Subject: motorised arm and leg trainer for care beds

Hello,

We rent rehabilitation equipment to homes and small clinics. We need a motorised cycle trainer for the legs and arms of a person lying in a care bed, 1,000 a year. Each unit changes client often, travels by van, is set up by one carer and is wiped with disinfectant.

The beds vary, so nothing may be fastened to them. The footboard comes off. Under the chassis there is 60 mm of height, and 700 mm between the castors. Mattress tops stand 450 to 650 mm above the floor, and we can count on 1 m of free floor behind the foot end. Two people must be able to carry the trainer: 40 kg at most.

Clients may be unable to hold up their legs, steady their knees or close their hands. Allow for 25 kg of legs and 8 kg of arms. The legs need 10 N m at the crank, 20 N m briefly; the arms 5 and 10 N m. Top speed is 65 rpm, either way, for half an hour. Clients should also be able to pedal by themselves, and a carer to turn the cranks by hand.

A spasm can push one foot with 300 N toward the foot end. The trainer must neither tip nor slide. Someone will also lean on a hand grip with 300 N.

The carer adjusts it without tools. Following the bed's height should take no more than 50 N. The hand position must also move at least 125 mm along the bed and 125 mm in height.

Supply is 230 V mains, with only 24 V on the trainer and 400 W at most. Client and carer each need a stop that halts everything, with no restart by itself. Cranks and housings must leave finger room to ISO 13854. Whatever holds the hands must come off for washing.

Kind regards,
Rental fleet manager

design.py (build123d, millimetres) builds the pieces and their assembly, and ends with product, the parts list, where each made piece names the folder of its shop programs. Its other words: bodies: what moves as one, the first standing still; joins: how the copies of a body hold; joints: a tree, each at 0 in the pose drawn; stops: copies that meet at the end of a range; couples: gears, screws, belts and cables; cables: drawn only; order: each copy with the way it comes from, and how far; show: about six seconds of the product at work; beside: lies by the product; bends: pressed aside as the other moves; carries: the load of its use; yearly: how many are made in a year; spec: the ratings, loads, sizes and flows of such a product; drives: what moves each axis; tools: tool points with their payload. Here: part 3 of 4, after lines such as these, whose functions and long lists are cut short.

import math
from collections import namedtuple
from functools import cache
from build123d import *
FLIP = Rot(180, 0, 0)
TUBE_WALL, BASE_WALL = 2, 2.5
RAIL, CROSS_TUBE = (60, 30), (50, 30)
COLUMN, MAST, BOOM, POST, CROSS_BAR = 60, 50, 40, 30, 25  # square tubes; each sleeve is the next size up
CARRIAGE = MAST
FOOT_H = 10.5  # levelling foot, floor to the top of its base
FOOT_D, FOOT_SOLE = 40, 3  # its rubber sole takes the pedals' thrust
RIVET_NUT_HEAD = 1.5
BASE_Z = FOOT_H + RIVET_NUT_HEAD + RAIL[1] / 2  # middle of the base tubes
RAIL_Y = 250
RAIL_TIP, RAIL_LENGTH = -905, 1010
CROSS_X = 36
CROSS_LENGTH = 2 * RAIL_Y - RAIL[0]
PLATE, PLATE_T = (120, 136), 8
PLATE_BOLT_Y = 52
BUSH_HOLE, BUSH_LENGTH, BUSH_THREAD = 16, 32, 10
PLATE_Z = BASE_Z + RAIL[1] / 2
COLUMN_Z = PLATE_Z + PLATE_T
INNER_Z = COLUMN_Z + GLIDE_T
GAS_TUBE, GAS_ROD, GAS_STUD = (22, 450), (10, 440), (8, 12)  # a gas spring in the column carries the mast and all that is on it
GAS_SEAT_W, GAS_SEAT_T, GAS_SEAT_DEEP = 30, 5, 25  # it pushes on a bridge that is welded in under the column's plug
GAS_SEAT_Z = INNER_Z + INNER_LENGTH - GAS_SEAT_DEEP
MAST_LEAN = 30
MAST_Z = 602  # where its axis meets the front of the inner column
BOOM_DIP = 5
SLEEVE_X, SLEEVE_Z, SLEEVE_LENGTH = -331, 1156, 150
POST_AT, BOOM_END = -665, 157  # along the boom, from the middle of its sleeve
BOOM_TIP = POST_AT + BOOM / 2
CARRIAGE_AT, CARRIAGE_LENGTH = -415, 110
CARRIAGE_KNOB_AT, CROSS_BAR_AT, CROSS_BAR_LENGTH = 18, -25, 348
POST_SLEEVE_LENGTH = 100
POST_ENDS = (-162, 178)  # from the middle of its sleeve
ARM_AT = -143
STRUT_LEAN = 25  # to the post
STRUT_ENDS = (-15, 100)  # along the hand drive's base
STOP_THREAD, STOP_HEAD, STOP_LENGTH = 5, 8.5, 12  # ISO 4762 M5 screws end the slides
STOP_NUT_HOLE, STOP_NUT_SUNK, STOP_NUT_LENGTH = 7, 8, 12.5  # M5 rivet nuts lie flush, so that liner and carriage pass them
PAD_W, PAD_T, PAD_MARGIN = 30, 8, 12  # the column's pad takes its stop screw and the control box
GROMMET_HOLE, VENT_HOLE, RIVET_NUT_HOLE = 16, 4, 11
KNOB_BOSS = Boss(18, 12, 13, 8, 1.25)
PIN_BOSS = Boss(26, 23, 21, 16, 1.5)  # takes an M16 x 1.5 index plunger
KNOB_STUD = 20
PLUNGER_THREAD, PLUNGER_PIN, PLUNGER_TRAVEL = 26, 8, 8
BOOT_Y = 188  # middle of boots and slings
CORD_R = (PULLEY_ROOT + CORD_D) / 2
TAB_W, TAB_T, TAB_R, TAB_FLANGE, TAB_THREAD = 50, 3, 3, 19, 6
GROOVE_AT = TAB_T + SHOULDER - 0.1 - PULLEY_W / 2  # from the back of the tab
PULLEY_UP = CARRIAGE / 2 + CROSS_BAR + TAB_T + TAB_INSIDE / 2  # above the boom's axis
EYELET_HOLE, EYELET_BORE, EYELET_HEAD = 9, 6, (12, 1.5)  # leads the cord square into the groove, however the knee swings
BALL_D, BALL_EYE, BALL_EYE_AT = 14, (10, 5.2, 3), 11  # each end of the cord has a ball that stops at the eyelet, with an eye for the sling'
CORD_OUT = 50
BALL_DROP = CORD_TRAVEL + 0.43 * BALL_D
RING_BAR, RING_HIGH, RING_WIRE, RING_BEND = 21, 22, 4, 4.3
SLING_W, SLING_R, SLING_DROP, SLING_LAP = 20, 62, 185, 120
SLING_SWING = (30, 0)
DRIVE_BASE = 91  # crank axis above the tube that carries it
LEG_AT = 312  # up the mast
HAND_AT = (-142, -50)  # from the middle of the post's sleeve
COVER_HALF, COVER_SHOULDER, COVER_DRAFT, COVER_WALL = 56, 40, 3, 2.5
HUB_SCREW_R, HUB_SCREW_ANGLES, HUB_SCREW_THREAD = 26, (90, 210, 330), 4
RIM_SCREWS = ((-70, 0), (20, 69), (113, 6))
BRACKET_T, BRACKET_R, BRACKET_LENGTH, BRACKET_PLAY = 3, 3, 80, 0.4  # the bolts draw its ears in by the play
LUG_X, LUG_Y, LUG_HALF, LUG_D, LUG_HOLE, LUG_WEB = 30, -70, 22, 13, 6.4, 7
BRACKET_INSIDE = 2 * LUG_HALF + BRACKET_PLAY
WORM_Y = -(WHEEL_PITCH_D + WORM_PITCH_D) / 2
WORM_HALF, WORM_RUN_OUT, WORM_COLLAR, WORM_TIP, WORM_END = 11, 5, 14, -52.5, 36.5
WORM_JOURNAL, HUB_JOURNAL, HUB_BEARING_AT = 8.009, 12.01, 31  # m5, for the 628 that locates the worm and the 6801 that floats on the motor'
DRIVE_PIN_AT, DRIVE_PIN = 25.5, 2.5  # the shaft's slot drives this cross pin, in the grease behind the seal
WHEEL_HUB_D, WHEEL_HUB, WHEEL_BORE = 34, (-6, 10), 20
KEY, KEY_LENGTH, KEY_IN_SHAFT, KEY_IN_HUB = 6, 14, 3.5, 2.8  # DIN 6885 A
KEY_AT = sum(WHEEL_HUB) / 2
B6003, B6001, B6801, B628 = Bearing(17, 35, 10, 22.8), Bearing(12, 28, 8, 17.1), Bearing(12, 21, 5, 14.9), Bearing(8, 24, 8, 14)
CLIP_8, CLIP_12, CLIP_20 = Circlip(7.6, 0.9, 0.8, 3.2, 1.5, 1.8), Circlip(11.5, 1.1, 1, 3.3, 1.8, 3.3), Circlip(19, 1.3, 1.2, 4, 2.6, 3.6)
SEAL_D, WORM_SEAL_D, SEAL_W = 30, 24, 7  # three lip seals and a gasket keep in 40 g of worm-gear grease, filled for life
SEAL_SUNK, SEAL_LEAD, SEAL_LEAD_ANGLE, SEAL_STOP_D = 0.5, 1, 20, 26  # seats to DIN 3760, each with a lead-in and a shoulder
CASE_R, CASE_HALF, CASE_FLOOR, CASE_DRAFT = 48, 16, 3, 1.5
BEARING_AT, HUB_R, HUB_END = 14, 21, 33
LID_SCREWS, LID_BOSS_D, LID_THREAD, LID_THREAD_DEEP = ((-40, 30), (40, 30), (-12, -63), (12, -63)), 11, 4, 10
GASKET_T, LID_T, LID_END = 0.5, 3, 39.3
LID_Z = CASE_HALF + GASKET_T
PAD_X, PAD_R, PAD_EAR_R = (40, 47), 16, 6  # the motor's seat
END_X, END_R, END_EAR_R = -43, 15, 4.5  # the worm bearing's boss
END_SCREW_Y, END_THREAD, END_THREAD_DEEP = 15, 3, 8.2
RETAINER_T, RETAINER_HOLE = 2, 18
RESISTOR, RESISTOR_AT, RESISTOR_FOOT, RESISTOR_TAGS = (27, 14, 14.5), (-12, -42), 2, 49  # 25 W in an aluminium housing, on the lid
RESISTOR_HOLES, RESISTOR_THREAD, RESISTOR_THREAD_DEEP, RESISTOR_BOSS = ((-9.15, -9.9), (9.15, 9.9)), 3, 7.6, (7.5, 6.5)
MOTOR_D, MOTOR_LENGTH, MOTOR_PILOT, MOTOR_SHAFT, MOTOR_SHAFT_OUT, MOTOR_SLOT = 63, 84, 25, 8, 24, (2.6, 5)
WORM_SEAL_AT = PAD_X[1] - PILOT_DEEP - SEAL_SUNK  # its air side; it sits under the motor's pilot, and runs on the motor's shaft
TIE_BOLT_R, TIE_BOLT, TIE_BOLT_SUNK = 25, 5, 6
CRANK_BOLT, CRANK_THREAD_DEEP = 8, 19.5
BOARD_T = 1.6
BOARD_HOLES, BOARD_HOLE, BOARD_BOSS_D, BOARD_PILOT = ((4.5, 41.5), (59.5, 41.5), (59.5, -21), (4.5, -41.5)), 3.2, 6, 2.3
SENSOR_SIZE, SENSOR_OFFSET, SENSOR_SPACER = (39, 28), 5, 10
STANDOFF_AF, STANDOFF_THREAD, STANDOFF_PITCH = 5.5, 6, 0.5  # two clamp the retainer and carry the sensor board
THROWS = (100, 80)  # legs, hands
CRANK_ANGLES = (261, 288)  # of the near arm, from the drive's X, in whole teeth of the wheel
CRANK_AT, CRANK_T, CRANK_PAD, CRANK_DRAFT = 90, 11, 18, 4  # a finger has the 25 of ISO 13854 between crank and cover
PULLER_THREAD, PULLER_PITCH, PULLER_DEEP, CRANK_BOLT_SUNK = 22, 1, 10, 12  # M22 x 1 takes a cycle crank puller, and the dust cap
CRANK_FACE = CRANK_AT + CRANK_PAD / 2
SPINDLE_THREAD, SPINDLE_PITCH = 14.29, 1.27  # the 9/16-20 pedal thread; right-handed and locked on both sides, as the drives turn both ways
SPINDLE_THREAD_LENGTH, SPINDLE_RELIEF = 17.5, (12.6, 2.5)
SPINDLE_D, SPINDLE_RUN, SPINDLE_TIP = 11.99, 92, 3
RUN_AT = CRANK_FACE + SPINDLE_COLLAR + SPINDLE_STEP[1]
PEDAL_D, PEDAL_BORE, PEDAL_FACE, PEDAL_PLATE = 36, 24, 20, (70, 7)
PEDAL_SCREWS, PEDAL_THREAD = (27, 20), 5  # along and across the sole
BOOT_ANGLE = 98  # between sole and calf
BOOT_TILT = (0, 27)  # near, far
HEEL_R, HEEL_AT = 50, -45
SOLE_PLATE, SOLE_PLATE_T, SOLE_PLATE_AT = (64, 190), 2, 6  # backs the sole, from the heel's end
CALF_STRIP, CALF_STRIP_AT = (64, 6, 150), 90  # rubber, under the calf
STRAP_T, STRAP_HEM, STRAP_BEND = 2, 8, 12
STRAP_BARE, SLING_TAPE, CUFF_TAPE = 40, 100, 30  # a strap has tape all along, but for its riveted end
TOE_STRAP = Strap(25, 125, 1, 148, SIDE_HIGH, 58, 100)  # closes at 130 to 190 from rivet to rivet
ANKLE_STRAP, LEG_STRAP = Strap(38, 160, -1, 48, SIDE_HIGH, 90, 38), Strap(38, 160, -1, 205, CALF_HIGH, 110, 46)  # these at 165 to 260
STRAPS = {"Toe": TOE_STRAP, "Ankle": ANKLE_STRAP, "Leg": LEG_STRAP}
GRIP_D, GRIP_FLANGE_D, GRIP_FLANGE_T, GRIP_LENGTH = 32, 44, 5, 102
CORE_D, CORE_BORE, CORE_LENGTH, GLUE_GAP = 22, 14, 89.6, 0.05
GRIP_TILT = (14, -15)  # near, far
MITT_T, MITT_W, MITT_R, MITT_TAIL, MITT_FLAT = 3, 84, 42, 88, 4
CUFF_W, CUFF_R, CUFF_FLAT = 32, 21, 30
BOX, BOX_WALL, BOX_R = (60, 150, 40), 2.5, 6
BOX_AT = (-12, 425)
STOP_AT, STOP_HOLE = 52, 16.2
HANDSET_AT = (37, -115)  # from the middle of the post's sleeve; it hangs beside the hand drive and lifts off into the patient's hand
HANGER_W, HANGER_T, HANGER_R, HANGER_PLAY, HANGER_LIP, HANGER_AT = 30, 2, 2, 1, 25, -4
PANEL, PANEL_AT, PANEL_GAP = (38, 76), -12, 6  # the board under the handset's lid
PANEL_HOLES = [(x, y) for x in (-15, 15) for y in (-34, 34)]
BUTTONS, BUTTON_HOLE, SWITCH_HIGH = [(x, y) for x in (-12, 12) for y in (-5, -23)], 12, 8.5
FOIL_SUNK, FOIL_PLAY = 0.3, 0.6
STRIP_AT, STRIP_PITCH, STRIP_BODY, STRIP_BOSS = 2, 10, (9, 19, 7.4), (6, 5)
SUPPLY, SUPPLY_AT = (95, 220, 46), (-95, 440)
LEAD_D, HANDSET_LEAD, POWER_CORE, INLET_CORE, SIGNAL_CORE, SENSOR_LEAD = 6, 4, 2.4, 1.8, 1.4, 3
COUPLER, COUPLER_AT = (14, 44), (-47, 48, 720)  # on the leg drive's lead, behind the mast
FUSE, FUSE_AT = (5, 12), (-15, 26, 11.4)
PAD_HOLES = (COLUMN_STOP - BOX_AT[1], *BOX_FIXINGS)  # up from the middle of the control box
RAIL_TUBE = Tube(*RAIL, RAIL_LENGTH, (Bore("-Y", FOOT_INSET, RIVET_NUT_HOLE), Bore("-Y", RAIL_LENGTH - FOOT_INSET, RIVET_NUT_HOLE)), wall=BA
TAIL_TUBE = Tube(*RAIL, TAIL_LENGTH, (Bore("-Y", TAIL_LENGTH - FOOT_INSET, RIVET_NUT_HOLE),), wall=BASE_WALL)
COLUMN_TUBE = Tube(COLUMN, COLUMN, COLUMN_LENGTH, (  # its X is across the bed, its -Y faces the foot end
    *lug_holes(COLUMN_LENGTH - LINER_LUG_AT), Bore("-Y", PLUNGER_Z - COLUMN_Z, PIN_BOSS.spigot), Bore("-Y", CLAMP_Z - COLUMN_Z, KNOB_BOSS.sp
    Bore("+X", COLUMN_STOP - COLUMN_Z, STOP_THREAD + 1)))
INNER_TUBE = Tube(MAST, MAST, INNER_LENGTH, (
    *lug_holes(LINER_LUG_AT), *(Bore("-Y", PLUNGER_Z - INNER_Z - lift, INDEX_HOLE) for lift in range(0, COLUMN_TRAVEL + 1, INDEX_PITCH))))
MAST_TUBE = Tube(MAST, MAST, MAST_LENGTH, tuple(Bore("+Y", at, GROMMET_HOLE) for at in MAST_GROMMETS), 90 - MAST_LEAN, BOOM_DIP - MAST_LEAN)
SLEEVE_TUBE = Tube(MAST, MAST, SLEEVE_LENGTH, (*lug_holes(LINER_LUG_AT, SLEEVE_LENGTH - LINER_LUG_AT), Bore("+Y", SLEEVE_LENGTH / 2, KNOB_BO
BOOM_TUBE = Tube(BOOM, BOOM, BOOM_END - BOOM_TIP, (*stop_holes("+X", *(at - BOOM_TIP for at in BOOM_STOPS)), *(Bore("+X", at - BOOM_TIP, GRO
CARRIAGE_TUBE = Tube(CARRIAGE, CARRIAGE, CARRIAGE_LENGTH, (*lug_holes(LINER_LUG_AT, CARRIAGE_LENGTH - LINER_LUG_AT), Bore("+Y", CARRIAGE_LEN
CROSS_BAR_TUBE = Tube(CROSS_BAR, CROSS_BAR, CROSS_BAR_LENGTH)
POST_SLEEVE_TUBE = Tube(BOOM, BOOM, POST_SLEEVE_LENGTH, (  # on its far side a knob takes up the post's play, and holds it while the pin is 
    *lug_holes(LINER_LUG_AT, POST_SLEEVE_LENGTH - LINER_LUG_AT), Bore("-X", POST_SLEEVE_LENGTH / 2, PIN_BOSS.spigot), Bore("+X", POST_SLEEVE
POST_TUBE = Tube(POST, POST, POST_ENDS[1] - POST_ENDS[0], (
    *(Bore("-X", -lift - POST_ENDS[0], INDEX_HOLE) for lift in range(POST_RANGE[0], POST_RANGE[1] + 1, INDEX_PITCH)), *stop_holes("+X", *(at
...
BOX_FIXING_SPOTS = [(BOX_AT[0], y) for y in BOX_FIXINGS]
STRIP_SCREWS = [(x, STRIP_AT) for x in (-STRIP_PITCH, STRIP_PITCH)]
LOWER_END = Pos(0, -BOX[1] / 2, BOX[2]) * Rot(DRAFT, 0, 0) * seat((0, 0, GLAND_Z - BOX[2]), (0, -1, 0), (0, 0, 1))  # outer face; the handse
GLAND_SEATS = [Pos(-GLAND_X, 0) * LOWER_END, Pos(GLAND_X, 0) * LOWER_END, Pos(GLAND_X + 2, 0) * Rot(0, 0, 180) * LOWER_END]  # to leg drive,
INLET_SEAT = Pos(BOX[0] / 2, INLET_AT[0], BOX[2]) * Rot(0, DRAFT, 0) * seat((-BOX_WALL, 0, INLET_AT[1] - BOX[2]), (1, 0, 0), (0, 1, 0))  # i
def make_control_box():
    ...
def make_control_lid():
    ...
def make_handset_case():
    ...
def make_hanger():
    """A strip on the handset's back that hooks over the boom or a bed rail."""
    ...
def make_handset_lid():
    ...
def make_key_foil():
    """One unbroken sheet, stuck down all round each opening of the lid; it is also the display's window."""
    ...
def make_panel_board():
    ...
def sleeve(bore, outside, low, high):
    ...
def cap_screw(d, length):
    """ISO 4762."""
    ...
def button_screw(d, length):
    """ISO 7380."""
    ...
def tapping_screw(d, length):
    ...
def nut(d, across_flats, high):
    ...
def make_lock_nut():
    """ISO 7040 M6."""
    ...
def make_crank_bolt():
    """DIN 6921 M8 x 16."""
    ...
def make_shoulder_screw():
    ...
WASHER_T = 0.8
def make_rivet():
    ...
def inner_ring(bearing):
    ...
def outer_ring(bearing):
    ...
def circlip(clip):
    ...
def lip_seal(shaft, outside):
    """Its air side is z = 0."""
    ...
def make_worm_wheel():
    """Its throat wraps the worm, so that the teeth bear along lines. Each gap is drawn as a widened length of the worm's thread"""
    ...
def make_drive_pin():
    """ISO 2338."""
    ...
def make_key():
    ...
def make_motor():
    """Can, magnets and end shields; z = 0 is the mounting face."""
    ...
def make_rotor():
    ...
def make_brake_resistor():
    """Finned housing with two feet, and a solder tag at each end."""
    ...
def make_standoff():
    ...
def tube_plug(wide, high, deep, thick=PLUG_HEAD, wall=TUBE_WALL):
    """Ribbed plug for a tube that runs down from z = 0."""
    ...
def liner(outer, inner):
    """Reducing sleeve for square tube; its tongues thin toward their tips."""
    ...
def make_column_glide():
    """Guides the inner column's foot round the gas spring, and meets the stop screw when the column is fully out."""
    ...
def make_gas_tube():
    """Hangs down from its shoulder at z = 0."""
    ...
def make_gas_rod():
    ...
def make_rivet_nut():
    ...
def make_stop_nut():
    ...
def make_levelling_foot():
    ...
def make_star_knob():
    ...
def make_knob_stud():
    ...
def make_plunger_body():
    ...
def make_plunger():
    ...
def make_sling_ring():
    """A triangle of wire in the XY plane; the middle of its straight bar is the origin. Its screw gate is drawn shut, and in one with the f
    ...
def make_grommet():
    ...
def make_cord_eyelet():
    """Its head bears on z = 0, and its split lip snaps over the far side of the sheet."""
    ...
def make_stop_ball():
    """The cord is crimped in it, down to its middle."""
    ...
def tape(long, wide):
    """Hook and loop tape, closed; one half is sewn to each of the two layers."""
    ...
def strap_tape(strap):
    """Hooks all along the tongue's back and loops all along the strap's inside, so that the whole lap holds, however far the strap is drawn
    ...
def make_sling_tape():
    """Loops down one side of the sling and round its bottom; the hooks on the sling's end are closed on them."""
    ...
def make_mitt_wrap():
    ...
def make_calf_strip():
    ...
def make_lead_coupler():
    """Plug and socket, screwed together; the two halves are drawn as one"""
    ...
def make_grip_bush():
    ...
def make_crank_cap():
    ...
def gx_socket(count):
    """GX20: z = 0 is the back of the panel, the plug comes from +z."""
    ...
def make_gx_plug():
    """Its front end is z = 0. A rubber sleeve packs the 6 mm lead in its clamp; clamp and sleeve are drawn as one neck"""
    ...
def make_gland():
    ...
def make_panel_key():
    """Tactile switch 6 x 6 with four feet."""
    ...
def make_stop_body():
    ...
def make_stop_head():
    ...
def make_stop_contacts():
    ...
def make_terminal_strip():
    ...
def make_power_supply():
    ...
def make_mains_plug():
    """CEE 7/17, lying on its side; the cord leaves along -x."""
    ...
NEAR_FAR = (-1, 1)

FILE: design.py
def along_x(x, y=0, z=0):
    return seat((x, y, z), (1, 0, 0), (0, 1, 0))


def upright(z):
    return seat((0, 0, z), (0, 0, 1), (0, 1, 0))


def mouths(place, tube, d):
    return [place * mouth(tube, hole) for hole in tube.bores if hole.d == d]


def both_ends(place, tube):
    return [place * FLIP, place * Pos(0, 0, tube.length)]


RAILS = [along_x(RAIL_TIP, side * RAIL_Y, BASE_Z) for side in NEAR_FAR]
CROSS_TUBES = [seat((x, -CROSS_LENGTH / 2, BASE_Z), (0, 1, 0), (-1, 0, 0)) for x in (-CROSS_X, CROSS_X)]
TAIL = along_x(CROSS_X + CROSS_TUBE[0] / 2, 0, BASE_Z)
PLATE_BOLTS = [Pos(x, y, PLATE_Z) for x in (-CROSS_X, CROSS_X) for y in (-PLATE_BOLT_Y, PLATE_BOLT_Y)]
RIVET_NUTS = [*(m for rail in RAILS for m in mouths(rail, RAIL_TUBE, RIVET_NUT_HOLE)), *mouths(TAIL, TAIL_TUBE, RIVET_NUT_HOLE)]
FEET = [place * Pos(0, 0, RIVET_NUT_HEAD) * FLIP for place in RIVET_NUTS]

MAST_FRAME = Pos(-MAST / 2, 0, MAST_Z) * Rot(0, -MAST_LEAN, 0)
BOOM_FRAME = Pos(SLEEVE_X, 0, SLEEVE_Z) * Rot(0, -BOOM_DIP, 0)
POST_FRAME = BOOM_FRAME * Pos(POST_AT, 0, 0)
CARRIAGE_FRAME = BOOM_FRAME * Pos(CARRIAGE_AT, 0, 0)
COLUMN_PLACE, INNER_PLACE = upright(COLUMN_Z), upright(INNER_Z)
SLEEVE_PLACE, BOOM_PLACE = BOOM_FRAME * along_x(-SLEEVE_LENGTH / 2), BOOM_FRAME * along_x(BOOM_TIP)
CARRIAGE_PLACE = CARRIAGE_FRAME * along_x(-CARRIAGE_LENGTH / 2)
CROSS_BAR_PLACE = CARRIAGE_FRAME * seat((CROSS_BAR_AT, -CROSS_BAR_LENGTH / 2, (CARRIAGE + CROSS_BAR) / 2), (0, 1, 0), (1, 0, 0))
POST_SLEEVE_PLACE, POST_PLACE = POST_FRAME * upright(-POST_SLEEVE_LENGTH / 2), POST_FRAME * upright(POST_ENDS[0])
ARM_PLACE = POST_FRAME * seat((-POST / 2, 0, ARM_AT), (-1, 0, 0), (0, 0, 1))

KNOB_BOSSES = [boss for place, tube in ((COLUMN_PLACE, COLUMN_TUBE), (SLEEVE_PLACE, SLEEVE_TUBE), (CARRIAGE_PLACE, CARRIAGE_TUBE), (POST_SLEEVE_PLACE, POST_SLEEVE_TUBE))
               for boss in mouths(place, tube, KNOB_BOSS.spigot)]
KNOBS = [boss * Pos(0, 0, KNOB_STUD - (outer - inner) / 2) for boss, outer, inner in zip(KNOB_BOSSES, (COLUMN, MAST, CARRIAGE, BOOM), (MAST, BOOM, BOOM, POST))]
PIN_BOSSES = [*mouths(COLUMN_PLACE, COLUMN_TUBE, PIN_BOSS.spigot), *mouths(POST_SLEEVE_PLACE, POST_SLEEVE_TUBE, PIN_BOSS.spigot)]
PLUNGERS = [boss * Pos(0, 0, PIN_BOSS.high) for boss in PIN_BOSSES]
PAD_PLACE = seat((0, COLUMN / 2, BOX_AT[1]), (0, 1, 0), (-1, 0, 0))

STOP_NUTS = [*mouths(BOOM_PLACE, BOOM_TUBE, STOP_NUT_HOLE), *mouths(POST_PLACE, POST_TUBE, STOP_NUT_HOLE)]
STOP_SCREWS = [PAD_PLACE * Pos(0, PAD_HOLES[0], PAD_T), *STOP_NUTS]
GROMMETS = [*mouths(MAST_FRAME, MAST_TUBE, GROMMET_HOLE), *mouths(BOOM_PLACE, BOOM_TUBE, GROMMET_HOLE)]

TABS = [CARRIAGE_FRAME * along_x(CROSS_BAR_AT - GROOVE_AT, side * (BOOT_Y - CORD_R), PULLEY_UP) for side in NEAR_FAR]
PULLEYS = [tab * Pos(0, 0, GROOVE_AT) for tab in TABS]
EYELETS = [tab * spot for tab, spot in zip(TABS, EYELET_SEATS)]
CORD_EXITS = [(eyelet * Pos(0, 0, EYELET_HEAD[1])).position for eyelet in EYELETS]
ACROSS_BED = seat((0, 0, 0), (1, 0, 0), (0, 1, 0))
ALONG_BED = seat((0, 0, 0), (0, -1, 0), (1, 0, 0))
BALLS = [Pos(spot) * Pos(0, 0, side * CORD_OUT - BALL_DROP) for spot, side in zip(CORD_EXITS, NEAR_FAR)]
SWINGS = [ball * Pos(0, 0, -BALL_EYE_AT - RING_BEND) * Rot(0, -swing, 0) for ball, swing in zip(BALLS, SLING_SWING)]
RING_BARS = [swing * Pos(0, 0, RING_BEND - RING_HIGH) for swing in SWINGS]
SLINGS = [bar * ACROSS_BED * Rot(0, 0, SLING_LEANS[0] - 90) * Pos(SLING_START, SLING_END) for bar in RING_BARS]

DRIVE_AXES = seat((0, 0, 0), (0, 1, 0), (0, 0, -1))
DRIVES = [MAST_FRAME * Pos(-MAST / 2 - DRIVE_BASE, 0, LEG_AT) * DRIVE_AXES, POST_FRAME * Pos(HAND_AT[0], 0, HAND_AT[1]) * Rot(0, STRUT_LEAN, 0) * DRIVE_AXES]
STRUT_PLACE = DRIVES[1] * along_x(STRUT_ENDS[0], -DRIVE_BASE - POST / 2)
WORMS = [drive * WORM_AXIS for drive in DRIVES]
SHAFTS = [drive * Rot(0, 0, angle) for drive, angle in zip(DRIVES, CRANK_ANGLES)]
ARMS = [shaft * turn for shaft in SHAFTS for turn in (FLIP, Rot(0, 0, 180))]  # near leg, far leg, near hand, far hand
HUBS = [drive * turn for drive in DRIVES for turn in (FLIP, Location())]
SPINDLES = [arm * Pos(THROWS[k // 2], 0, CRANK_FACE) for k, arm in enumerate(ARMS)]
PIVOTS = [Pos(spindle.position.X, 0, spindle.position.Z) * Rot(0, tilt, 0) for spindle, tilt in zip(SPINDLES, BOOT_TILT + GRIP_TILT)]
RUNS = [pivot * seat((0, side * RUN_AT, 0), (0, side, 0), (1, 0, 0)) for pivot, side in zip(PIVOTS, 2 * NEAR_FAR)]
PEDALS, GRIPS = RUNS[:2], [run * Pos(0, 0, 1.2) for run in RUNS[2:]]
BOOTS = [pivot * Pos(-PEDAL_FACE - SOLE_PLATE_T - HEEL_R, side * BOOT_Y, HEEL_AT) * Rot(0, -BOOT_ANGLE / 2, 0) for pivot, side in zip(PIVOTS, NEAR_FAR)]
UNDER_SOLE = boot_leg(1).location * seat((0, 0, 0), (0, -1, 0), (1, 0, 0))
UNDER_CALF = boot_leg(-1).location * Pos(0, 0, CALF_STRIP_AT)
STRAP_ON_RIVET = seat((0, -STRAP_HEM, STRAP_T / 2), (-1, 0, 0), (0, 1, 0))
HANDS = [pivot * Pos(0, side * (RUN_AT + 1.2 + GRIP_LENGTH / 2), 0) * ALONG_BED for pivot, side in zip(PIVOTS[2:], NEAR_FAR)]
MITTS = [hand * Pos(MITT_BACK, MITT_FLAT - MITT_TAIL) * Rot(0, 0, 90) for hand in HANDS]
WRISTS = [hand * seat((CUFF_FRONT, MITT_FLAT - MITT_TAIL + CUFF_W / 2, 0), (0, 1, 0), (0, 0, -1)) for hand in HANDS]
SENSORS = [drive * along_x(END_X - RETAINER_T - SENSOR_SPACER - BOARD_T, WORM_Y) for drive in DRIVES]
END_SCREWS = [worm * Pos(0, y) for worm in WORMS for y in (-END_SCREW_Y, END_SCREW_Y)]

BOX_PLACE = PAD_PLACE * Pos(-BOX_AT[0], 0, PAD_T)
LID_PLACE = BOX_PLACE * Pos(0, 0, BOX[2])
HANDSET = POST_FRAME * seat((HANDSET_AT[0], BOOM / 2 + HANGER_T, HANDSET_AT[1]), (0, 1, 0), (-1, 0, 0))
HANDSET_LID = HANDSET * Pos(0, 0, BOX[2])
PANEL_PLACE = HANDSET_LID * Pos(0, PANEL_AT, -PANEL_GAP - BOARD_T)
STOP_BUTTONS = [lid * Pos(0, STOP_AT, BOX_WALL) for lid in (LID_PLACE, HANDSET_LID)]
FUSE_PLACE = BOX_PLACE * seat(FUSE_AT, (0, 1, 0), (1, 0, 0))
STRIP_PLACE = BOX_PLACE * Pos(0, 0, BOX_WALL + STRIP_BOSS[1])
GLANDS = [*(BOX_PLACE * place for place in GLAND_SEATS), HANDSET * LOWER_END]
INLET = BOX_PLACE * INLET_SEAT
SOCKETS = [drive * SOCKET_SEAT for drive in DRIVES]
SUPPLY_PLACE = Pos(*SUPPLY_AT)
MAINS_PLUG = Pos(200, 520)

if __name__ == "__main__":
    rail, cross_tube, base_bush, knob_boss, pin_boss = make_rail(), make_cross_tube(), make_base_bush(), make_knob_boss(), make_pin_boss()
    rail_plug, post_plug, bar_plug, rivet_nut = tube_plug(*RAIL, 17, wall=BASE_WALL), tube_plug(POST, POST, 13, 4), tube_plug(CROSS_BAR, CROSS_BAR, 13, 4), make_rivet_nut()
    levelling_foot, boom_liner, post_liner, stop_nut = make_levelling_foot(), liner(MAST, BOOM), liner(BOOM, POST), make_stop_nut()
    star_knob, knob_stud, plunger_body, plunger, grommet = make_star_knob(), make_knob_stud(), make_plunger_body(), make_plunger(), make_grommet()
    pulley_tab, pulley, shoulder_screw, sling_ring, sling, sling_tape = make_pulley_tab(), make_pulley(), make_shoulder_screw(), make_sling_ring(), make_sling(), make_sling_tape()
    cord_eyelet, stop_ball, foot_sole, sole_plate, calf_strip = make_cord_eyelet(), make_stop_ball(), pin(FOOT_D, -FOOT_H, FOOT_SOLE - FOOT_H), make_sole_plate(), make_calf_strip()
    bracket, gearcase, gear_lid, gasket, retainer = make_drive_bracket(), make_gearcase(), make_gear_lid(), make_gasket(), make_bearing_retainer()
    worm, worm_wheel, crankshaft, key, shaft_seal, motor, rotor = make_worm(), make_worm_wheel(), make_crankshaft(), make_key(), lip_seal(B6003.bore, SEAL_D), make_motor(), make_rotor()
    rings = {bearing: (inner_ring(bearing), outer_ring(bearing)) for bearing in (B6003, B6001, B6801, B628)}
    clips = {clip: circlip(clip) for clip in (CLIP_8, CLIP_12, CLIP_20)}
    drive_pin, magnet, standoff, lock_nut, brake_resistor = make_drive_pin(), sleeve(8.05, 12, 0, 3), make_standoff(), make_lock_nut(), make_brake_resistor()
    sensor_board, near_cover, far_cover = make_sensor_board(), make_near_cover(), make_far_cover()
    crank, hand_crank, crank_bolt, crank_cap, spindle, pedal = make_crank(), make_hand_crank(), make_crank_bolt(), make_crank_cap(), make_spindle(), make_pedal()
    boot, boot_lining, rivet, washer = make_boot(), make_boot_lining(), make_rivet(), sleeve(4.3, 9, 0, WASHER_T)
    toe_tongue, ankle_tongue, leg_tongue = make_toe_tongue(), make_ankle_tongue(), make_leg_tongue()
    toe_strap, ankle_strap, leg_strap = make_toe_strap(), make_ankle_strap(), make_leg_strap()
    toe_tape, ankle_tape, leg_tape = strap_tape(TOE_STRAP), strap_tape(ANKLE_STRAP), strap_tape(LEG_STRAP)
    grip_core, grip_bush, grip, mitt, cuff = make_grip_core(), make_grip_bush(), make_grip(), make_mitt(), make_cuff()
    drive_socket, gx_nut, gx_plug, gland, gland_nut = gx_socket(4), nut(20, 23, 2), make_gx_plug(), make_gland(), nut(12, 18, 6)

    assembly = Compound(children=[
        *[place * rail for place in RAILS],  # Rail
        *[place * cross_tube for place in CROSS_TUBES],  # Cross tube
        TAIL * make_tail(),  # Tail-1
        *[place * base_bush for place in PLATE_BOLTS],  # Base bush
        *[place * rail_plug for place in (*both_ends(RAILS[0], RAIL_TUBE), *both_ends(RAILS[1], RAIL_TUBE), both_ends(TAIL, TAIL_TUBE)[1])],  # Rail plug
        *[place * rivet_nut for place in RIVET_NUTS],  # Rivet nut
        *[place * levelling_foot for place in FEET],  # Levelling foot
        *[place * foot_sole for place in FEET],  # Foot sole
        Pos(0, 0, PLATE_Z) * make_foot_plate(),  # Foot plate-1
        *[place * Pos(0, 0, PLATE_T) * cap_screw(BUSH_THREAD, 25) for place in PLATE_BOLTS],  # Plate bolt
        COLUMN_PLACE * make_column(),  # Column-1
        PAD_PLACE * make_column_pad(),  # Column pad-1
        both_ends(COLUMN_PLACE, COLUMN_TUBE)[1] * liner(COLUMN, MAST),  # Column liner-1
        INNER_PLACE * make_inner_column(),  # Inner column-1
        both_ends(INNER_PLACE, INNER_TUBE)[0] * make_column_glide(),  # Column glide-1
        both_ends(INNER_PLACE, INNER_TUBE)[1] * tube_plug(MAST, MAST, 17),  # Column plug-1
        Pos(0, 0, COLUMN_Z) * make_gas_rod(),  # Gas spring rod-1
        Pos(0, 0, GAS_SEAT_Z) * make_gas_tube(),  # Gas spring tube-1
        Pos(0, 0, GAS_SEAT_Z) * make_spring_seat(),  # Spring seat-1
        Pos(0, 0, GAS_SEAT_Z + GAS_SEAT_T) * nut(GAS_STUD[0], 13, 6.8),  # Spring nut-1
        MAST_FRAME * make_mast(),  # Mast-1
        SLEEVE_PLACE * make_boom_sleeve(),  # Boom sleeve-1
        *[place * boom_liner for place in both_ends(SLEEVE_PLACE, SLEEVE_TUBE)],  # Boom liner
        BOOM_PLACE * make_boom(),  # Boom-1
        both_ends(BOOM_PLACE, BOOM_TUBE)[1] * tube_plug(BOOM, BOOM, 13),  # Boom plug-1
        POST_SLEEVE_PLACE * make_post_sleeve(),  # Post sleeve-1
        *[place * post_liner for place in both_ends(POST_SLEEVE_PLACE, POST_SLEEVE_TUBE)],  # Post liner
        POST_PLACE * make_post(),  # Post-1
        ARM_PLACE * make_post_arm(),  # Post arm-1
        STRUT_PLACE * make_strut(),  # Strut-1
        *[place * post_plug for place in (*both_ends(POST_PLACE, POST_TUBE), *both_ends(STRUT_PLACE, STRUT_TUBE))],  # Post plug
        *[place * knob_boss for place in KNOB_BOSSES],  # Knob boss
        *[place * star_knob for place in KNOBS],  # Star knob
        *[place * knob_stud for place in KNOBS],  # Knob stud
        *[place * pin_boss for place in PIN_BOSSES],  # Pin boss
        *[place * plunger_body for place in PLUNGERS],  # Plunger body
        *[place * plunger for place in PLUNGERS],  # Plunger
        *[place * stop_nut for place in STOP_NUTS],  # Stop nut
        *[place * cap_screw(STOP_THREAD, STOP_LENGTH) for place in STOP_SCREWS],  # Stop screw
        *[place * grommet for place in GROMMETS],  # Grommet
        CARRIAGE_PLACE * make_carriage(),  # Carriage-1
        *[place * boom_liner for place in both_ends(CARRIAGE_PLACE, CARRIAGE_TUBE)],  # Carriage liner
        CROSS_BAR_PLACE * make_cross_bar(),  # Cross bar-1
        *[place * bar_plug for place in both_ends(CROSS_BAR_PLACE, CROSS_BAR_TUBE)],  # Bar plug
        *[place * pulley_tab for place in TABS],  # Pulley tab
        *[place * pulley for place in PULLEYS],  # Pulley
        *[place * Pos(0, 0, TAB_T) * shoulder_screw for place in TABS],  # Shoulder screw
        *[place * FLIP * lock_nut for place in TABS],  # Pulley nut
        *[place * cord_eyelet for place in EYELETS],  # Cord eyelet
        *[place * stop_ball for place in BALLS],  # Stop ball
        *[place * ALONG_BED * sling_ring for place in RING_BARS],  # Sling ring
        *[place * sling for place in SLINGS],  # Sling
        *[place * sling_tape for place in SLINGS],  # Sling tape
        *[place * bracket for place in DRIVES],  # Drive bracket
        *[place * Pos(x, LUG_Y, BRACKET_INSIDE / 2 + BRACKET_T) * cap_screw(6, 60) for place in DRIVES for x in (-LUG_X, LUG_X)],  # Bracket bolt
        *[place * Pos(x, LUG_Y, -BRACKET_INSIDE / 2 - BRACKET_T) * FLIP * lock_nut for place in DRIVES for x in (-LUG_X, LUG_X)],  # Bracket nut
        *[place * gearcase for place in DRIVES],  # Gearcase
        *[place * Pos(0, 0, CASE_HALF) * gasket for place in DRIVES],  # Gasket
        *[place * gear_lid for place in DRIVES],  # Gear lid
        *[place * Pos(x, y, LID_Z + LID_T) * cap_screw(LID_THREAD, 12) for place in DRIVES for x, y in LID_SCREWS],  # Lid screw
        *[place * Pos(*RESISTOR_AT, LID_Z + LID_T) * brake_resistor for place in DRIVES],  # Brake resistor
        *[place * Pos(x, y, LID_Z + LID_T + RESISTOR_FOOT) * cap_screw(RESISTOR_THREAD, 8) for place in DRIVES for x, y in RESISTOR_SCREWS],  # Resistor screw
        *[place * Pos(0, 0, BEARING_AT) * rings[B6003][0] for place in HUBS],  # Crank bearing inner
        *[place * Pos(0, 0, BEARING_AT) * rings[B6003][1] for place in HUBS],  # Crank bearing outer
        *[place * Pos(0, 0, HUB_END - SEAL_SUNK) * FLIP * shaft_seal for place in HUBS],  # Shaft seal
        *[place * crankshaft for place in SHAFTS],  # Crankshaft
        *[place * seat((WHEEL_BORE / 2 - KEY_IN_SHAFT, 0, KEY_AT), (1, 0, 0), (0, 0, 1)) * key for place in SHAFTS],  # Key
        *[place * worm_wheel for place in SHAFTS],  # Worm wheel
        *[place * Pos(0, 0, WHEEL_HUB[1]) * clips[CLIP_20] for place in SHAFTS],  # Wheel circlip
        *[place * worm for place in WORMS],  # Worm
        *[place * along_x(-WORM_COLLAR / 2, 0, DRIVE_PIN_AT) * drive_pin for place in WORMS],  # Drive pin
        *[place * Pos(0, 0, WORM_SEAL_AT) * FLIP * lip_seal(MOTOR_SHAFT, WORM_SEAL_D) for place in WORMS],  # Worm seal
        *[place * Pos(0, 0, END_X) * rings[B628][0] for place in WORMS],  # Worm bearing inner
        *[place * Pos(0, 0, END_X) * rings[B628][1] for place in WORMS],  # Worm bearing outer
        *[place * Pos(0, 0, HUB_BEARING_AT) * rings[B6801][0] for place in WORMS],  # Hub bearing inner
        *[place * Pos(0, 0, HUB_BEARING_AT) * rings[B6801][1] for place in WORMS],  # Hub bearing outer
        *[place * Pos(0, 0, END_X - CLIP_8.thick) * clips[CLIP_8] for place in WORMS],  # Worm circlip
        *[place * Pos(0, 0, END_X - RETAINER_T) * retainer for place in WORMS],  # Bearing retainer
        *[place * Pos(0, 0, WORM_TIP) * magnet for place in WORMS],  # Ring magnet
        *[place * Pos(0, 0, END_X - RETAINER_T) * FLIP * standoff for place in END_SCREWS],  # Standoff
        *[place * sensor_board for place in SENSORS],  # Sensor board
        *[place * Pos(0, 0, END_X - RETAINER_T - SENSOR_SPACER - BOARD_T) * FLIP * cap_screw(END_THREAD, 6) for place in END_SCREWS],  # Sensor screw
        *[place * Pos(0, 0, PAD_X[1]) * motor for place in WORMS],  # Motor
        *[place * Pos(0, 0, PAD_X[1]) * rotor for place in WORMS],  # Rotor
        *[place * Pos(x, 0, PAD_X[1] + MOTOR_LENGTH - TIE_BOLT_SUNK) * cap_screw(TIE_BOLT, 85) for place in WORMS for x in (-TIE_BOLT_R, TIE_BOLT_R)],  # Tie bolt
        *[place * near_cover for place in DRIVES],  # Near cover
        *[place * far_cover for place in DRIVES],  # Far cover
        *[place * Pos(x, y) * turn * Pos(0, 0, HUB_END + COVER_WALL) * button_screw(HUB_SCREW_THREAD, 10) for place in DRIVES for turn in (FLIP, Location()) for x, y in HUB_SCREWS],  # Hub screw
        *[place * Pos(x, y, -RIM_FLOOR) * FLIP * tapping_screw(3.5, 13) for place in DRIVES for x, y in RIM_SCREWS],  # Rim screw
        DRIVES[0] * BOARD_SEAT * make_driver_board(),  # Driver board-1
        DRIVES[1] * BOARD_SEAT * make_hand_driver_board(),  # Hand driver board-1
        *[place * BOARD_SEAT * Pos(x, y, BOARD_T) * tapping_screw(2.9, 9.5) for place in DRIVES for x, y in BOARD_HOLES],  # Board screw
        *[place * drive_socket for place in SOCKETS],  # Drive socket
        *[place * Pos(0, 0, COVER_WALL) * gx_nut for place in SOCKETS],  # Drive socket nut
        *[place * Pos(0, 0, 1) * gx_plug for place in SOCKETS],  # Drive plug
        *[place * Pos(0, 0, CRANK_AT) * crank for place in ARMS[:2]],  # Crank
        *[place * Pos(0, 0, CRANK_AT) * hand_crank for place in ARMS[2:]],  # Hand crank
        *[place * Pos(0, 0, CRANK_FACE - CRANK_BOLT_SUNK) * crank_bolt for place in ARMS],  # Crank bolt
        *[place * Pos(0, 0, CRANK_FACE) * crank_cap for place in ARMS],  # Crank cap
        *[place * spindle for place in SPINDLES],  # Spindle
        *[place * Pos(0, 0, SPINDLE_GROOVE) * clips[CLIP_12] for place in SPINDLES],  # Spindle circlip
        *[place * pedal for place in PEDALS],  # Pedal
        *[place * Pos(0, 0, z) * rings[B6001][0] for place in PEDALS for z in (0, SPINDLE_RUN - B6001.wide)],  # Pedal bearing inner
        *[place * Pos(0, 0, z) * rings[B6001][1] for place in PEDALS for z in (0, SPINDLE_RUN - B6001.wide)],  # Pedal bearing outer
        *[place * boot for place in BOOTS],  # Boot
        *[place * UNDER_SOLE * sole_plate for place in BOOTS],  # Sole plate
        *[place * UNDER_CALF * calf_strip for place in BOOTS],  # Calf strip
        *[place * spot * button_screw(PEDAL_THREAD, 12) for place in BOOTS for spot in SOLE_SCREWS],  # Sole screw
        *[place * boot_lining for place in BOOTS],  # Boot lining
        *[place * rivet_seat(TOE_STRAP, UNDER) * STRAP_ON_RIVET * toe_tongue for place in BOOTS],  # Toe tongue
        *[place * rivet_seat(TOE_STRAP, OVER) * STRAP_ON_RIVET * toe_strap for place in BOOTS],  # Toe strap
        *[place * lap_seat(TOE_STRAP) * toe_tape for place in BOOTS],  # Toe tape
        *[place * rivet_seat(ANKLE_STRAP, UNDER) * STRAP_ON_RIVET * ankle_tongue for place in BOOTS],  # Ankle tongue
        *[place * rivet_seat(ANKLE_STRAP, OVER) * STRAP_ON_RIVET * ankle_strap for place in BOOTS],  # Ankle strap
        *[place * lap_seat(ANKLE_STRAP) * ankle_tape for place in BOOTS],  # Ankle tape
        *[place * rivet_seat(LEG_STRAP, UNDER) * STRAP_ON_RIVET * leg_tongue for place in BOOTS],  # Leg tongue
        *[place * rivet_seat(LEG_STRAP, OVER) * STRAP_ON_RIVET * leg_strap for place in BOOTS],  # Leg strap

        *[place * lap_seat(LEG_STRAP) * leg_tape for place in BOOTS],  # Leg tape
        *[place * spot * Pos(0, 0, STRAP_T) * washer for place in BOOTS for spot in RIVET_SEATS],  # Rivet washer
        *[place * spot * Pos(0, 0, STRAP_T + WASHER_T) * rivet for place in BOOTS for spot in RIVET_SEATS],  # Strap rivet
        *[place * grip_core for place in GRIPS],  # Grip core
        *[place * end * grip_bush for place in GRIPS for end in (FLIP, Pos(0, 0, CORE_LENGTH))],  # Grip bush
        *[place * grip for place in GRIPS],  # Grip
        *[place * mitt for place in MITTS],  # Mitt
        *[place * Pos(WRAP_R + WRAP_STEP, 0) * Rot(0, 0, -90) * make_mitt_wrap() for place in HANDS],  # Mitt wrap
        *[place * Pos(-CUFF_FLAT / 2, 0) * cuff for place in WRISTS],  # Cuff
        *[place * Pos(0, y) * tape(CUFF_TAPE, CUFF_TAPE) for place in WRISTS for y in (-LAYER / 2, CUFF_FRONT - MITT_BACK - LAYER / 2)],  # Cuff tape
        BOX_PLACE * make_control_box(),  # Control box-1
        *[BOX_PLACE * Pos(x, y, BOX_WALL) * button_screw(STOP_THREAD, 10) for x, y in BOX_FIXING_SPOTS],  # Box screw
        LID_PLACE * make_control_lid(),  # Control lid-1
        HANDSET * make_handset_case(),  # Handset case-1
        HANDSET * make_hanger(),  # Hanger-1
        *[HANDSET * Pos(x, y, -HANGER_T) * FLIP * button_screw(STOP_THREAD, 12) for x, y in BOX_FIXING_SPOTS],  # Hanger screw
        *[HANDSET * Pos(x, y, BOX_WALL) * (nut(STOP_THREAD, 8, 4.7) + sleeve(STOP_THREAD, 7.5, 4.7, 6.2)) for x, y in BOX_FIXING_SPOTS],  # Hanger nut
        HANDSET_LID * make_handset_lid(),  # Handset lid-1
        HANDSET_LID * Pos(0, PANEL_AT, BOX_WALL - FOIL_SUNK) * make_key_foil(),  # Key foil-1
        *[lid * Pos(x, y, BOX_WALL) * tapping_screw(2.9, 13) for lid in (LID_PLACE, HANDSET_LID) for x, y in BOX_SCREWS],  # Control lid screw
        PANEL_PLACE * make_panel_board(),  # Panel board-1
        *[PANEL_PLACE * Pos(x, y, BOARD_T) * make_panel_key() for x, y in BUTTONS],  # Panel key
        *[PANEL_PLACE * Pos(x, y) * FLIP * tapping_screw(2.9, 8) for x, y in PANEL_HOLES],  # Panel screw
        *[place * make_stop_body() for place in STOP_BUTTONS],  # Stop button body
        *[place * make_stop_head() for place in STOP_BUTTONS],  # Stop button head
        *[place * Pos(0, 0, 2 - BOX_WALL) * sleeve(16, 20, -6, -2) for place in STOP_BUTTONS],  # Stop button nut
        *[place * make_stop_contacts() for place in STOP_BUTTONS],  # Stop button contacts
        FUSE_PLACE * sleeve(SIGNAL_CORE + 0.1, FUSE[0], 0, FUSE[1]),  # Loop fuse-1
        STRIP_PLACE * Pos(0, STRIP_AT) * make_terminal_strip(),  # Terminal strip-1
        *[STRIP_PLACE * Pos(x, y, STRIP_BODY[2]) * tapping_screw(2.9, 13) for x, y in STRIP_SCREWS],  # Strip screw
        *[place * gland for place in GLANDS],  # Cable gland
        *[place * Pos(0, 0, -BOX_WALL) * FLIP * gland_nut for place in GLANDS],  # Gland nut
        INLET * gx_socket(6),  # Supply socket-1
        INLET * Pos(0, 0, BOX_WALL) * gx_nut,  # Supply socket nut-1
        INLET * Pos(0, 0, 1) * gx_plug,  # Supply plug-1
        Pos(COUPLER_AT) * make_lead_coupler(),  # Lead coupler-1
        SUPPLY_PLACE * make_power_supply(),  # Power supply-1
        MAINS_PLUG * make_mains_plug(),  # Mains plug-1
    ])


# ================================================================ the product
def copies(name, *numbers):
    return [f"{name}-{n}" for n in numbers]


def share(name, each, k):
    """The copies that belong to the k-th drive, side or arm."""
    return copies(name, *range(k * each + 1, (k + 1) * each + 1))


def point(place, x=0, y=0, z=0):
    return [round(v, 3) for v in (place * Pos(x, y, z)).position]


def way(place, x=0, y=0, z=1):
    return [round(v, 6) for v in ((place * Pos(x, y, z)).position - place.position).normalized()]


def put(names, direction=None, travel=40, **words):
    step = {"put": [names] if isinstance(names, str) else names, **words}
    return {**step, "from": direction, "travel": travel} if direction else step


def group(name, *steps):
    return {"group": name, "steps": list(steps)}


def thread(male, d, pitch, start, end, x=0, y=0):
    return {"male": male, "d": d, "pitch": pitch, "from": [x, y, start], "to": [x, y, end]}


def made(material, finish, *names):
    return {name: {"folder": name.lower().replace(" ", "_"), "material": material, "finish": finish} for name in names}


def bought(name, material, finish, grams, *threads, **words):
    return {"bought": name, "material": material, "finish": finish, "grams": grams, **({"threads": list(threads)} if threads else {}), **words}


def tape_for(wide, long):
    return bought(f"hook and loop tape {wide} wide, sew-on, a pair cut to {long}", "fabric", "black fabric", round(wide * long / 1600, 1))


def plug_for(size, finish, grams):
    return bought(f"tube end plug or cap, plug for tube {size} x 1-2.5", "LDPE", finish, grams)


WORLD, TOP, BOTTOM, ACROSS = Location(), [0, 0, 1], [0, 0, -1], [0, 1, 0]
WHITE, BLACK = "#f1f1f5 paint", "#1b1b1d plastic"
SIDE_NAMES, DRIVE_NAMES, SLIDE_NAMES = ("near", "far"), ("leg", "hand"), ("column", "boom", "carriage", "post")
MOTOR = "permanent-magnet DC motor 63 x 84, 24 V 100 W 2600 rpm, 0.37 N m, 0.9 ohm, S2 30 min, with thermistor, ground and slotted shaft 8 x 24"
KNOB, PLUNGER = "star knob 40, M8x20 stud, DIN 6336", "index plunger M16x1.5, pin 8, travel 8, with rest position"
STOP = "emergency stop button 16 mm, 30 mm head, twist release, 1 NC"
DRIVE_SOCKET, SUPPLY_SOCKET = "GX20 panel socket with nut, 4 pins, 250 V, 10 A", "GX20 panel socket with nut, 6 pins, 250 V, 7 A a pin, 21 A a pole"
FOOT = "levelling foot M8 x 20, steel base 40 with bonded anti-slip rubber sole, 100 kg"
GAS_SPRING = "gas spring 10/22, stroke 400, length 860, 170 N, M8 studs"

PIECES = {
    **made("mild steel S235", WHITE, "Rail", "Cross tube", "Tail", "Base bush", "Foot plate", "Column", "Column pad", "Inner column", "Mast", "Boom sleeve", "Boom", "Post sleeve",
           "Post", "Post arm", "Strut", "Knob boss", "Pin boss", "Carriage", "Cross bar", "Pulley tab", "Drive bracket", "Spring seat", "Hanger"),
    **made("mild steel S235", "#232325 paint", "Sole plate"),
    **made("aluminium A380", "aluminium", "Gearcase", "Gear lid"),
    **made("card", "card", "Gasket"),
    **made("mild steel S235", "zinc steel", "Bearing retainer"),
    **made("steel C45", "blackened steel", "Crankshaft", "Spindle"),
    **made("steel C45", "polished steel", "Worm"),
    **made("FR4", "green plastic", "Driver board", "Hand driver board", "Sensor board", "Panel board"),
    **made("ABS", BLACK, "Near cover", "Far cover"),
    **made("ABS", "#e4e4e8 plastic", "Control box", "Control lid", "Handset case", "Handset lid"),
    **made("PET", "clear", "Key foil"),
    **made("ABS", "#77777b plastic", "Boot"),
    **made("foam", "#8c2a26 plastic", "Boot lining"),
    **made("aluminium 6061-T6", "#232325 paint", "Crank", "Hand crank"),
    **made("aluminium 6063-T6", "#232325 paint", "Pedal"),
    **made("aluminium 6061-T6", "aluminium", "Grip core"),
    **made("acetal (POM)", BLACK, "Pulley"),
    **made("rubber", "black rubber", "Grip"),
    **made("fabric", "black fabric", "Toe tongue", "Toe strap", "Ankle tongue", "Ankle strap", "Leg tongue", "Leg strap", "Sling", "Mitt", "Cuff"),
    "Rail plug": plug_for("60 x 30", "white plastic", 11),
    "Column plug": plug_for("50 x 50", "white plastic", 15),
    "Boom plug": plug_for("40 x 40", BLACK, 10),
    "Post plug": plug_for("30 x 30", "white plastic", 6),
    "Bar plug": plug_for("25 x 25", BLACK, 4),
    "Column glide": bought("telescope glide, 50 x 50 in 60 x 60 tube, with snap lugs and open centre", "acetal (POM)", BLACK, 35),
    "Column liner": bought("telescope liner for square tube, 60 to 50, with snap lugs", "PP", BLACK, 20),
    "Boom liner": bought("telescope liner for square tube, 50 to 40, with snap lugs", "PP", BLACK, 16),
    "Carriage liner": bought("telescope liner for square tube, 50 to 40, with snap lugs, natural", "PP", "white plastic", 16),
    "Post liner": bought("telescope liner for square tube, 40 to 30, with snap lugs", "PP", BLACK, 12),
    "Rivet nut": bought("blind rivet nut M8, flat head, sheet 0.5-3, steel", "mild steel", "zinc steel", 6.7, thread(False, 8, 1.25, -8.5, -16.5)),
    "Stop nut": bought("blind rivet nut M5, small countersunk head, sheet 0.5-3, steel", "mild steel", "zinc steel", 1.6, thread(False, STOP_THREAD, 0.8, -7, -STOP_NUT_LENGTH)),
    "Levelling foot": bought(FOOT, "mild steel", "blackened steel", 38, thread(True, 8, 1.25, 0, 20)),
    "Foot sole": bought(FOOT, "rubber NBR", "black rubber", 4.5),
    "Gas spring tube": bought(GAS_SPRING, "mild steel S235", "black paint", 360, thread(True, GAS_STUD[0], 1.25, 1.5, GAS_STUD[1])),
    "Gas spring rod": bought(GAS_SPRING, "steel C35", "chrome", 275, thread(True, GAS_STUD[0], 1.25, 0, -GAS_STUD[1])),
    "Star knob": bought(KNOB, "PA6-GF30", BLACK, 16.5),
    "Knob stud": bought(KNOB, "mild steel", "zinc steel", 15, thread(True, KNOB_BOSS.thread, KNOB_BOSS.pitch, 0, -KNOB_STUD)),
    "Plunger body": bought(PLUNGER, "mild steel", "blackened steel", 35, thread(True, PIN_BOSS.thread, PIN_BOSS.pitch, -1, -PLUNGER_THREAD)),
    "Plunger": bought(PLUNGER, "hardened steel", BLACK, 35),
    "Grommet": bought("rubber grommet for a 16 mm hole, 16 x 12, 2 mm panel", "rubber", "black rubber", 1.44, flexible=True),
    "Shoulder screw": bought("shoulder screw 8 x 16, M6, ISO 7379, 12.9", "alloy steel 12.9", "blackened steel", 13.5, thread(True, TAB_THREAD, 1, -2.6, -11)),
    "Cord eyelet": bought("snap bushing for a 9 mm hole, bore 6, 3 mm panel, rounded mouth", "PA6", BLACK, 0.3),
    "Stop ball": bought("crimp terminal for 5 mm cord, with stop ball 14 and eye, black, 45 kg", "aluminium", "#232325 paint", 3.9),
    **{f"{name} tape": tape_for(strap.wide, strap.long - STRAP_BARE) for name, strap in STRAPS.items()},
    "Sling tape": bought(f"hook and loop tape {SLING_W} wide, sew-on, loops cut to {band_length(SLING_LOOP_TAPE.moves):.0f} and hooks to {SLING_TAPE}", "fabric", "black fabric", 3.2),
    "Cuff tape": tape_for(CUFF_TAPE, CUFF_TAPE),
    "Mitt wrap": bought("back-to-back hook and loop band 80 wide, cut to 140", "fabric", "black fabric", 6),
    "Calf strip": bought("self-adhesive sponge rubber strip 64 x 6, cut to 150", "foam", "black rubber", 9),
    "Sling ring": bought("delta quick link for 20 mm webbing, wire 4", "mild steel", "blackened steel", 10),
    "Shaft seal": bought("rotary shaft seal 17 x 30 x 7, type A, nbr", "rubber", "black rubber", 7.4),
    "Worm seal": bought("rotary shaft seal 8 x 24 x 7, type A, nbr", "rubber", "black rubber", 5),
    "Worm wheel": bought("throated worm wheel, module 1, 80 teeth, for a two-start right-hand worm of pitch diameter 10, bore 20 with keyway", "phosphor bronze", "bronze", 375),
    "Key": bought("parallel key DIN6885 A 6 x 6 x 14, steel C45", "steel C45", "bright steel", 3.6),
    "Wheel circlip": bought("shaft circlip DIN 471 20 x 1.2, groove 19 x 1.3", "spring steel", "blackened steel", 1.3, flexible=True),
    "Spindle circlip": bought("shaft circlip DIN 471 12 x 1, groove 11.5 x 1.1", "spring steel", "blackened steel", 0.5, flexible=True),
    "Worm circlip": bought("shaft circlip DIN 471 8 x 0.8, groove 7.6 x 0.9", "spring steel", "blackened steel", 0.2, flexible=True),
    "Ring magnet": bought("ring magnet 12 x 8 x 3, magnetised across, neodymium", "neodymium", "nickel", 1.4),
    "Standoff": bought("male-female hexagon standoff M3 x 10 + 6, 5.5 across flats, brass", "brass", "brass", 2.23,
                       thread(True, END_THREAD, STANDOFF_PITCH, -1.5 * STANDOFF_PITCH, -STANDOFF_THREAD), thread(False, END_THREAD, STANDOFF_PITCH, SENSOR_SPACER, SENSOR_SPACER - STANDOFF_THREAD)),
    "Brake resistor": bought("wirewound resistor in aluminium housing, 27 ohm, 25 W", "aluminium", "brass", 14),
    "Motor": bought(MOTOR, "mild steel", "zinc steel", 750),
    "Rotor": bought(MOTOR, "steel", "bright steel", 450),
    "Crank bolt": bought("hex flange bolt M8 x 16, class 8.8, zinc plated, DIN 6921", "steel 8.8", "zinc steel", 16, thread(True, CRANK_BOLT, 1.25, -2.5, -16)),
    "Crank cap": bought("crank dust cap M22 x 1, for a 5 mm key", "PA6", BLACK, 2.2, thread(True, PULLER_THREAD, PULLER_PITCH, 0, -7)),
    "Grip bush": bought("flanged plain bush 12 x 14 x 12, flange 20, plastic", "filled pa6 with solid lubricant", "dark grey plastic", 0.94),
    "Drive socket": bought(DRIVE_SOCKET, "zinc", "nickel", 16, thread(True, 20, 1, 0, 13)),
    "Drive socket nut": bought(DRIVE_SOCKET, "brass", "nickel", 2, thread(False, 20, 1, 0, 2)),
    "Drive plug": bought("GX aviation plug GX20-4, 4 contacts, 10 mm cable, 250 V, 10 A", "zinc", "nickel", 41, thread(False, 20, 1, 3.5, 12)),
    "Supply socket": bought(SUPPLY_SOCKET, "zinc", "nickel", 17, thread(True, 20, 1, 0, 13)),
    "Supply socket nut": bought(SUPPLY_SOCKET, "brass", "nickel", 2, thread(False, 20, 1, 0, 2)),
    "Supply plug": bought("GX aviation plug GX20-6, 6 contacts, 10 mm cable, 250 V, 7 A a pin, 21 A a pole", "zinc", "nickel", 42, thread(False, 20, 1, 3.5, 12)),
    "Panel key": bought(f"tactile switch 6 x 6 x {SWITCH_HIGH}, surface mount, 12 V 50 mA", "PA6", BLACK, 0.3),
    "Stop button body": bought(STOP, "PA6", "yellow plastic", 4, thread(True, 16, 1, -0.5, -9.5)),
    "Stop button head": bought(STOP, "PA6", "red plastic", 8),
    "Stop button nut": bought(STOP, "PA6", BLACK, 1, thread(False, 16, 1, -5.9, -2)),
    "Stop button contacts": bought(STOP, "PA6", BLACK, 7),
    "Terminal strip": bought("terminal strip, 4 poles, 4 mm2, 450 V, 32 A", "PA6", "white plastic", 15.4),
    "Power supply": bought("medical desktop power supply, 230 V to 24 V 16.7 A 400 W, class II, fused", "PC", BLACK, 1400),
    "Loop fuse": bought("self-resetting PTC fuse, 30 V 0.75 A, sleeved in its wire", "PVC", BLACK, 0.5),
    "Lead coupler": bought("in-line cable connector, 4 poles, 60 V 15 A", "PA6", BLACK, 12),
    "Mains plug": bought("moulded mains plug CEE 7/17, 250 V 16 A", "PVC", BLACK, 40),
    **{name: {"bought": size} for name, size in {
        "Plate bolt": "ISO4762 M10x25", "Stop screw": "ISO4762 M5x12", "Bracket bolt": "ISO4762 M6x60", "Bracket nut": "ISO7040 M6", "Lid screw": "ISO4762 M4x12",
        "Drive pin": "ISO2338 2.5x14", "Sensor screw": "ISO4762 M3x6", "Tie bolt": "ISO4762 M5x85", "Hub screw": "ISO7380 M4x10", "Rim screw": "TAPPING 3.5x13",
        "Board screw": "TAPPING 2.9x9.5", "Pulley nut": "ISO7040 M6", "Resistor screw": "ISO4762 M3x8", "Sole screw": "ISO7380 M5x12", "Rivet washer": "ISO7089 M4", "Strap rivet": "RIVET 4x6.3",
        "Cable gland": "GLAND M12", "Gland nut": "ISO4035 M12x1.5", "Box screw": "ISO7380 M5x10", "Control lid screw": "TAPPING 2.9x13", "Panel screw": "TAPPING 2.9x8", "Strip screw": "TAPPING 2.9x13",
        "Spring nut": "ISO4032 M8", "Hanger screw": "ISO7380 M5x12", "Hanger nut": "ISO7040 M5",
        "Crank bearing inner": "BEARING 6003", "Crank bearing outer": "BEARING 6003", "Pedal bearing inner": "BEARING 6001", "Pedal bearing outer": "BEARING 6001",
        "Worm bearing inner": "BEARING 628", "Worm bearing outer": "BEARING 628", "Hub bearing inner": "BEARING 6801", "Hub bearing outer": "BEARING 6801"}.items()},
}
CRANK_NAMES, DRIVER_BOARDS = ("Crank", "Hand crank"), ("Driver board-1", "Hand driver board-1")
PIECES["Spindle"]["threads"] = [thread(True, SPINDLE_THREAD, SPINDLE_PITCH, -SPINDLE_RELIEF[1], -SPINDLE_THREAD_LENGTH)]
for name, throw in zip(CRANK_NAMES, THROWS):
    PIECES[name]["threads"] = [thread(False, SPINDLE_THREAD, SPINDLE_PITCH, -CRANK_PAD / 2, CRANK_PAD / 2, throw),
                               thread(False, PULLER_THREAD, PULLER_PITCH, CRANK_PAD / 2, CRANK_PAD / 2 - PULLER_DEEP)]


def shares(k, **counts):
    return [copy for name, each in counts.items() for copy in share(name.replace("_", " "), each, k)]


def drive_parts(k):
    return shares(k, Drive_bracket=1, Bracket_bolt=2, Bracket_nut=2, Gearcase=1, Gasket=1, Gear_lid=1, Lid_screw=4, Crank_bearing_outer=2, Shaft_seal=2, Worm_seal=1, Worm_bearing_outer=1,
                  Hub_bearing_outer=1, Bearing_retainer=1, Standoff=2, Sensor_board=1, Sensor_screw=2, Motor=1, Tie_bolt=2, Near_cover=1, Far_cover=1, Hub_screw=6, Rim_screw=3,
                  Brake_resistor=1, Resistor_screw=2, Board_screw=4, Drive_socket=1, Drive_socket_nut=1, Drive_plug=1) + [DRIVER_BOARDS[k]]


def strap_names(k):
    return [f"{name} {half}-{k + 1}" for name in STRAPS for half in ("tongue", "strap")]


def tape_names(k):
    return [f"{name} tape-{k + 1}" for name in STRAPS]


def stop_parts(k):
    return shares(k, Stop_button_body=1, Stop_button_nut=1, Stop_button_contacts=1)


HANDSET_PARTS = [*shares(0, Handset_case=1, Handset_lid=1, Key_foil=1, Hanger=1, Hanger_screw=2, Hanger_nut=2, Panel_board=1, Panel_key=4, Panel_screw=4), *share("Control lid screw", 4, 1),
                 "Cable gland-4", "Gland nut-4", *stop_parts(1)]
BODIES = {
    "frame": ["Column-1"],
    "mast": ["Inner column-1", "Column glide-1", "Column plug-1", "Mast-1", "Boom sleeve-1", "Knob boss-2", *copies("Boom liner", 1, 2), *copies("Grommet", 1, 2), *drive_parts(0),
             "Spring seat-1", "Gas spring tube-1", "Spring nut-1", "Lead coupler-1"],
    "boom": ["Boom-1", "Boom plug-1", "Post sleeve-1", "Pin boss-2", "Plunger body-2", *copies("Post liner", 1, 2), *copies("Stop nut", 1, 2, 3, 4), *copies("Stop screw", 2, 3, 4, 5),
             *copies("Grommet", 3, 4), "Knob boss-4", *HANDSET_PARTS],
    "post": ["Post-1", "Post arm-1", "Strut-1", *copies("Post plug", 1, 2, 3, 4), *copies("Stop nut", 5, 6), *copies("Stop screw", 6, 7), *drive_parts(1)],
    "carriage": ["Carriage-1", "Cross bar-1", "Knob boss-3", *shares(0, Carriage_liner=2, Bar_plug=2, Pulley_tab=2, Shoulder_screw=2, Pulley_nut=2, Cord_eyelet=2)],
    **{f"{name} knob": shares(k, Star_knob=1, Knob_stud=1) for k, name in enumerate(SLIDE_NAMES)},
    "column pin": ["Plunger-1"],
    "post pin": ["Plunger-2"],
    "stop button": ["Stop button head-1"],
    "handset stop": ["Stop button head-2"],
}
for k, (drive, side) in enumerate(zip(DRIVE_NAMES, SIDE_NAMES)):
    BODIES |= {
        f"{drive} crank": shares(k, Crankshaft=1, Key=1, Worm_wheel=1, Wheel_circlip=1, Crank_bearing_inner=2, Crank_bolt=2, Crank_cap=2, Spindle=2,
                                 Spindle_circlip=2, Pedal_bearing_inner=4 * (drive == "leg")) + copies(CRANK_NAMES[k], 1, 2),
        f"{drive} rotor": shares(k, Rotor=1, Worm=1, Drive_pin=1, Worm_bearing_inner=1, Hub_bearing_inner=1, Worm_circlip=1, Ring_magnet=1),
        f"{side} foot": shares(k, Pedal=1, Pedal_bearing_outer=2, Boot=1, Sole_plate=1, Calf_strip=1, Sole_screw=4, Boot_lining=1,
                               Rivet_washer=6, Strap_rivet=6) + strap_names(k) + tape_names(k),
        f"{side} grip": shares(k, Grip_core=1, Grip_bush=2, Grip=1, Mitt=1, Mitt_wrap=1, Cuff=1, Cuff_tape=2),
        f"{side} pulley": shares(k, Pulley=1),
        f"{side} hook": shares(k, Stop_ball=1),
        f"{side} sling": shares(k, Sling_ring=1, Sling=1, Sling_tape=1),
    }


def joined(how, host, *names):
    return [[name, host, how] for name in names]
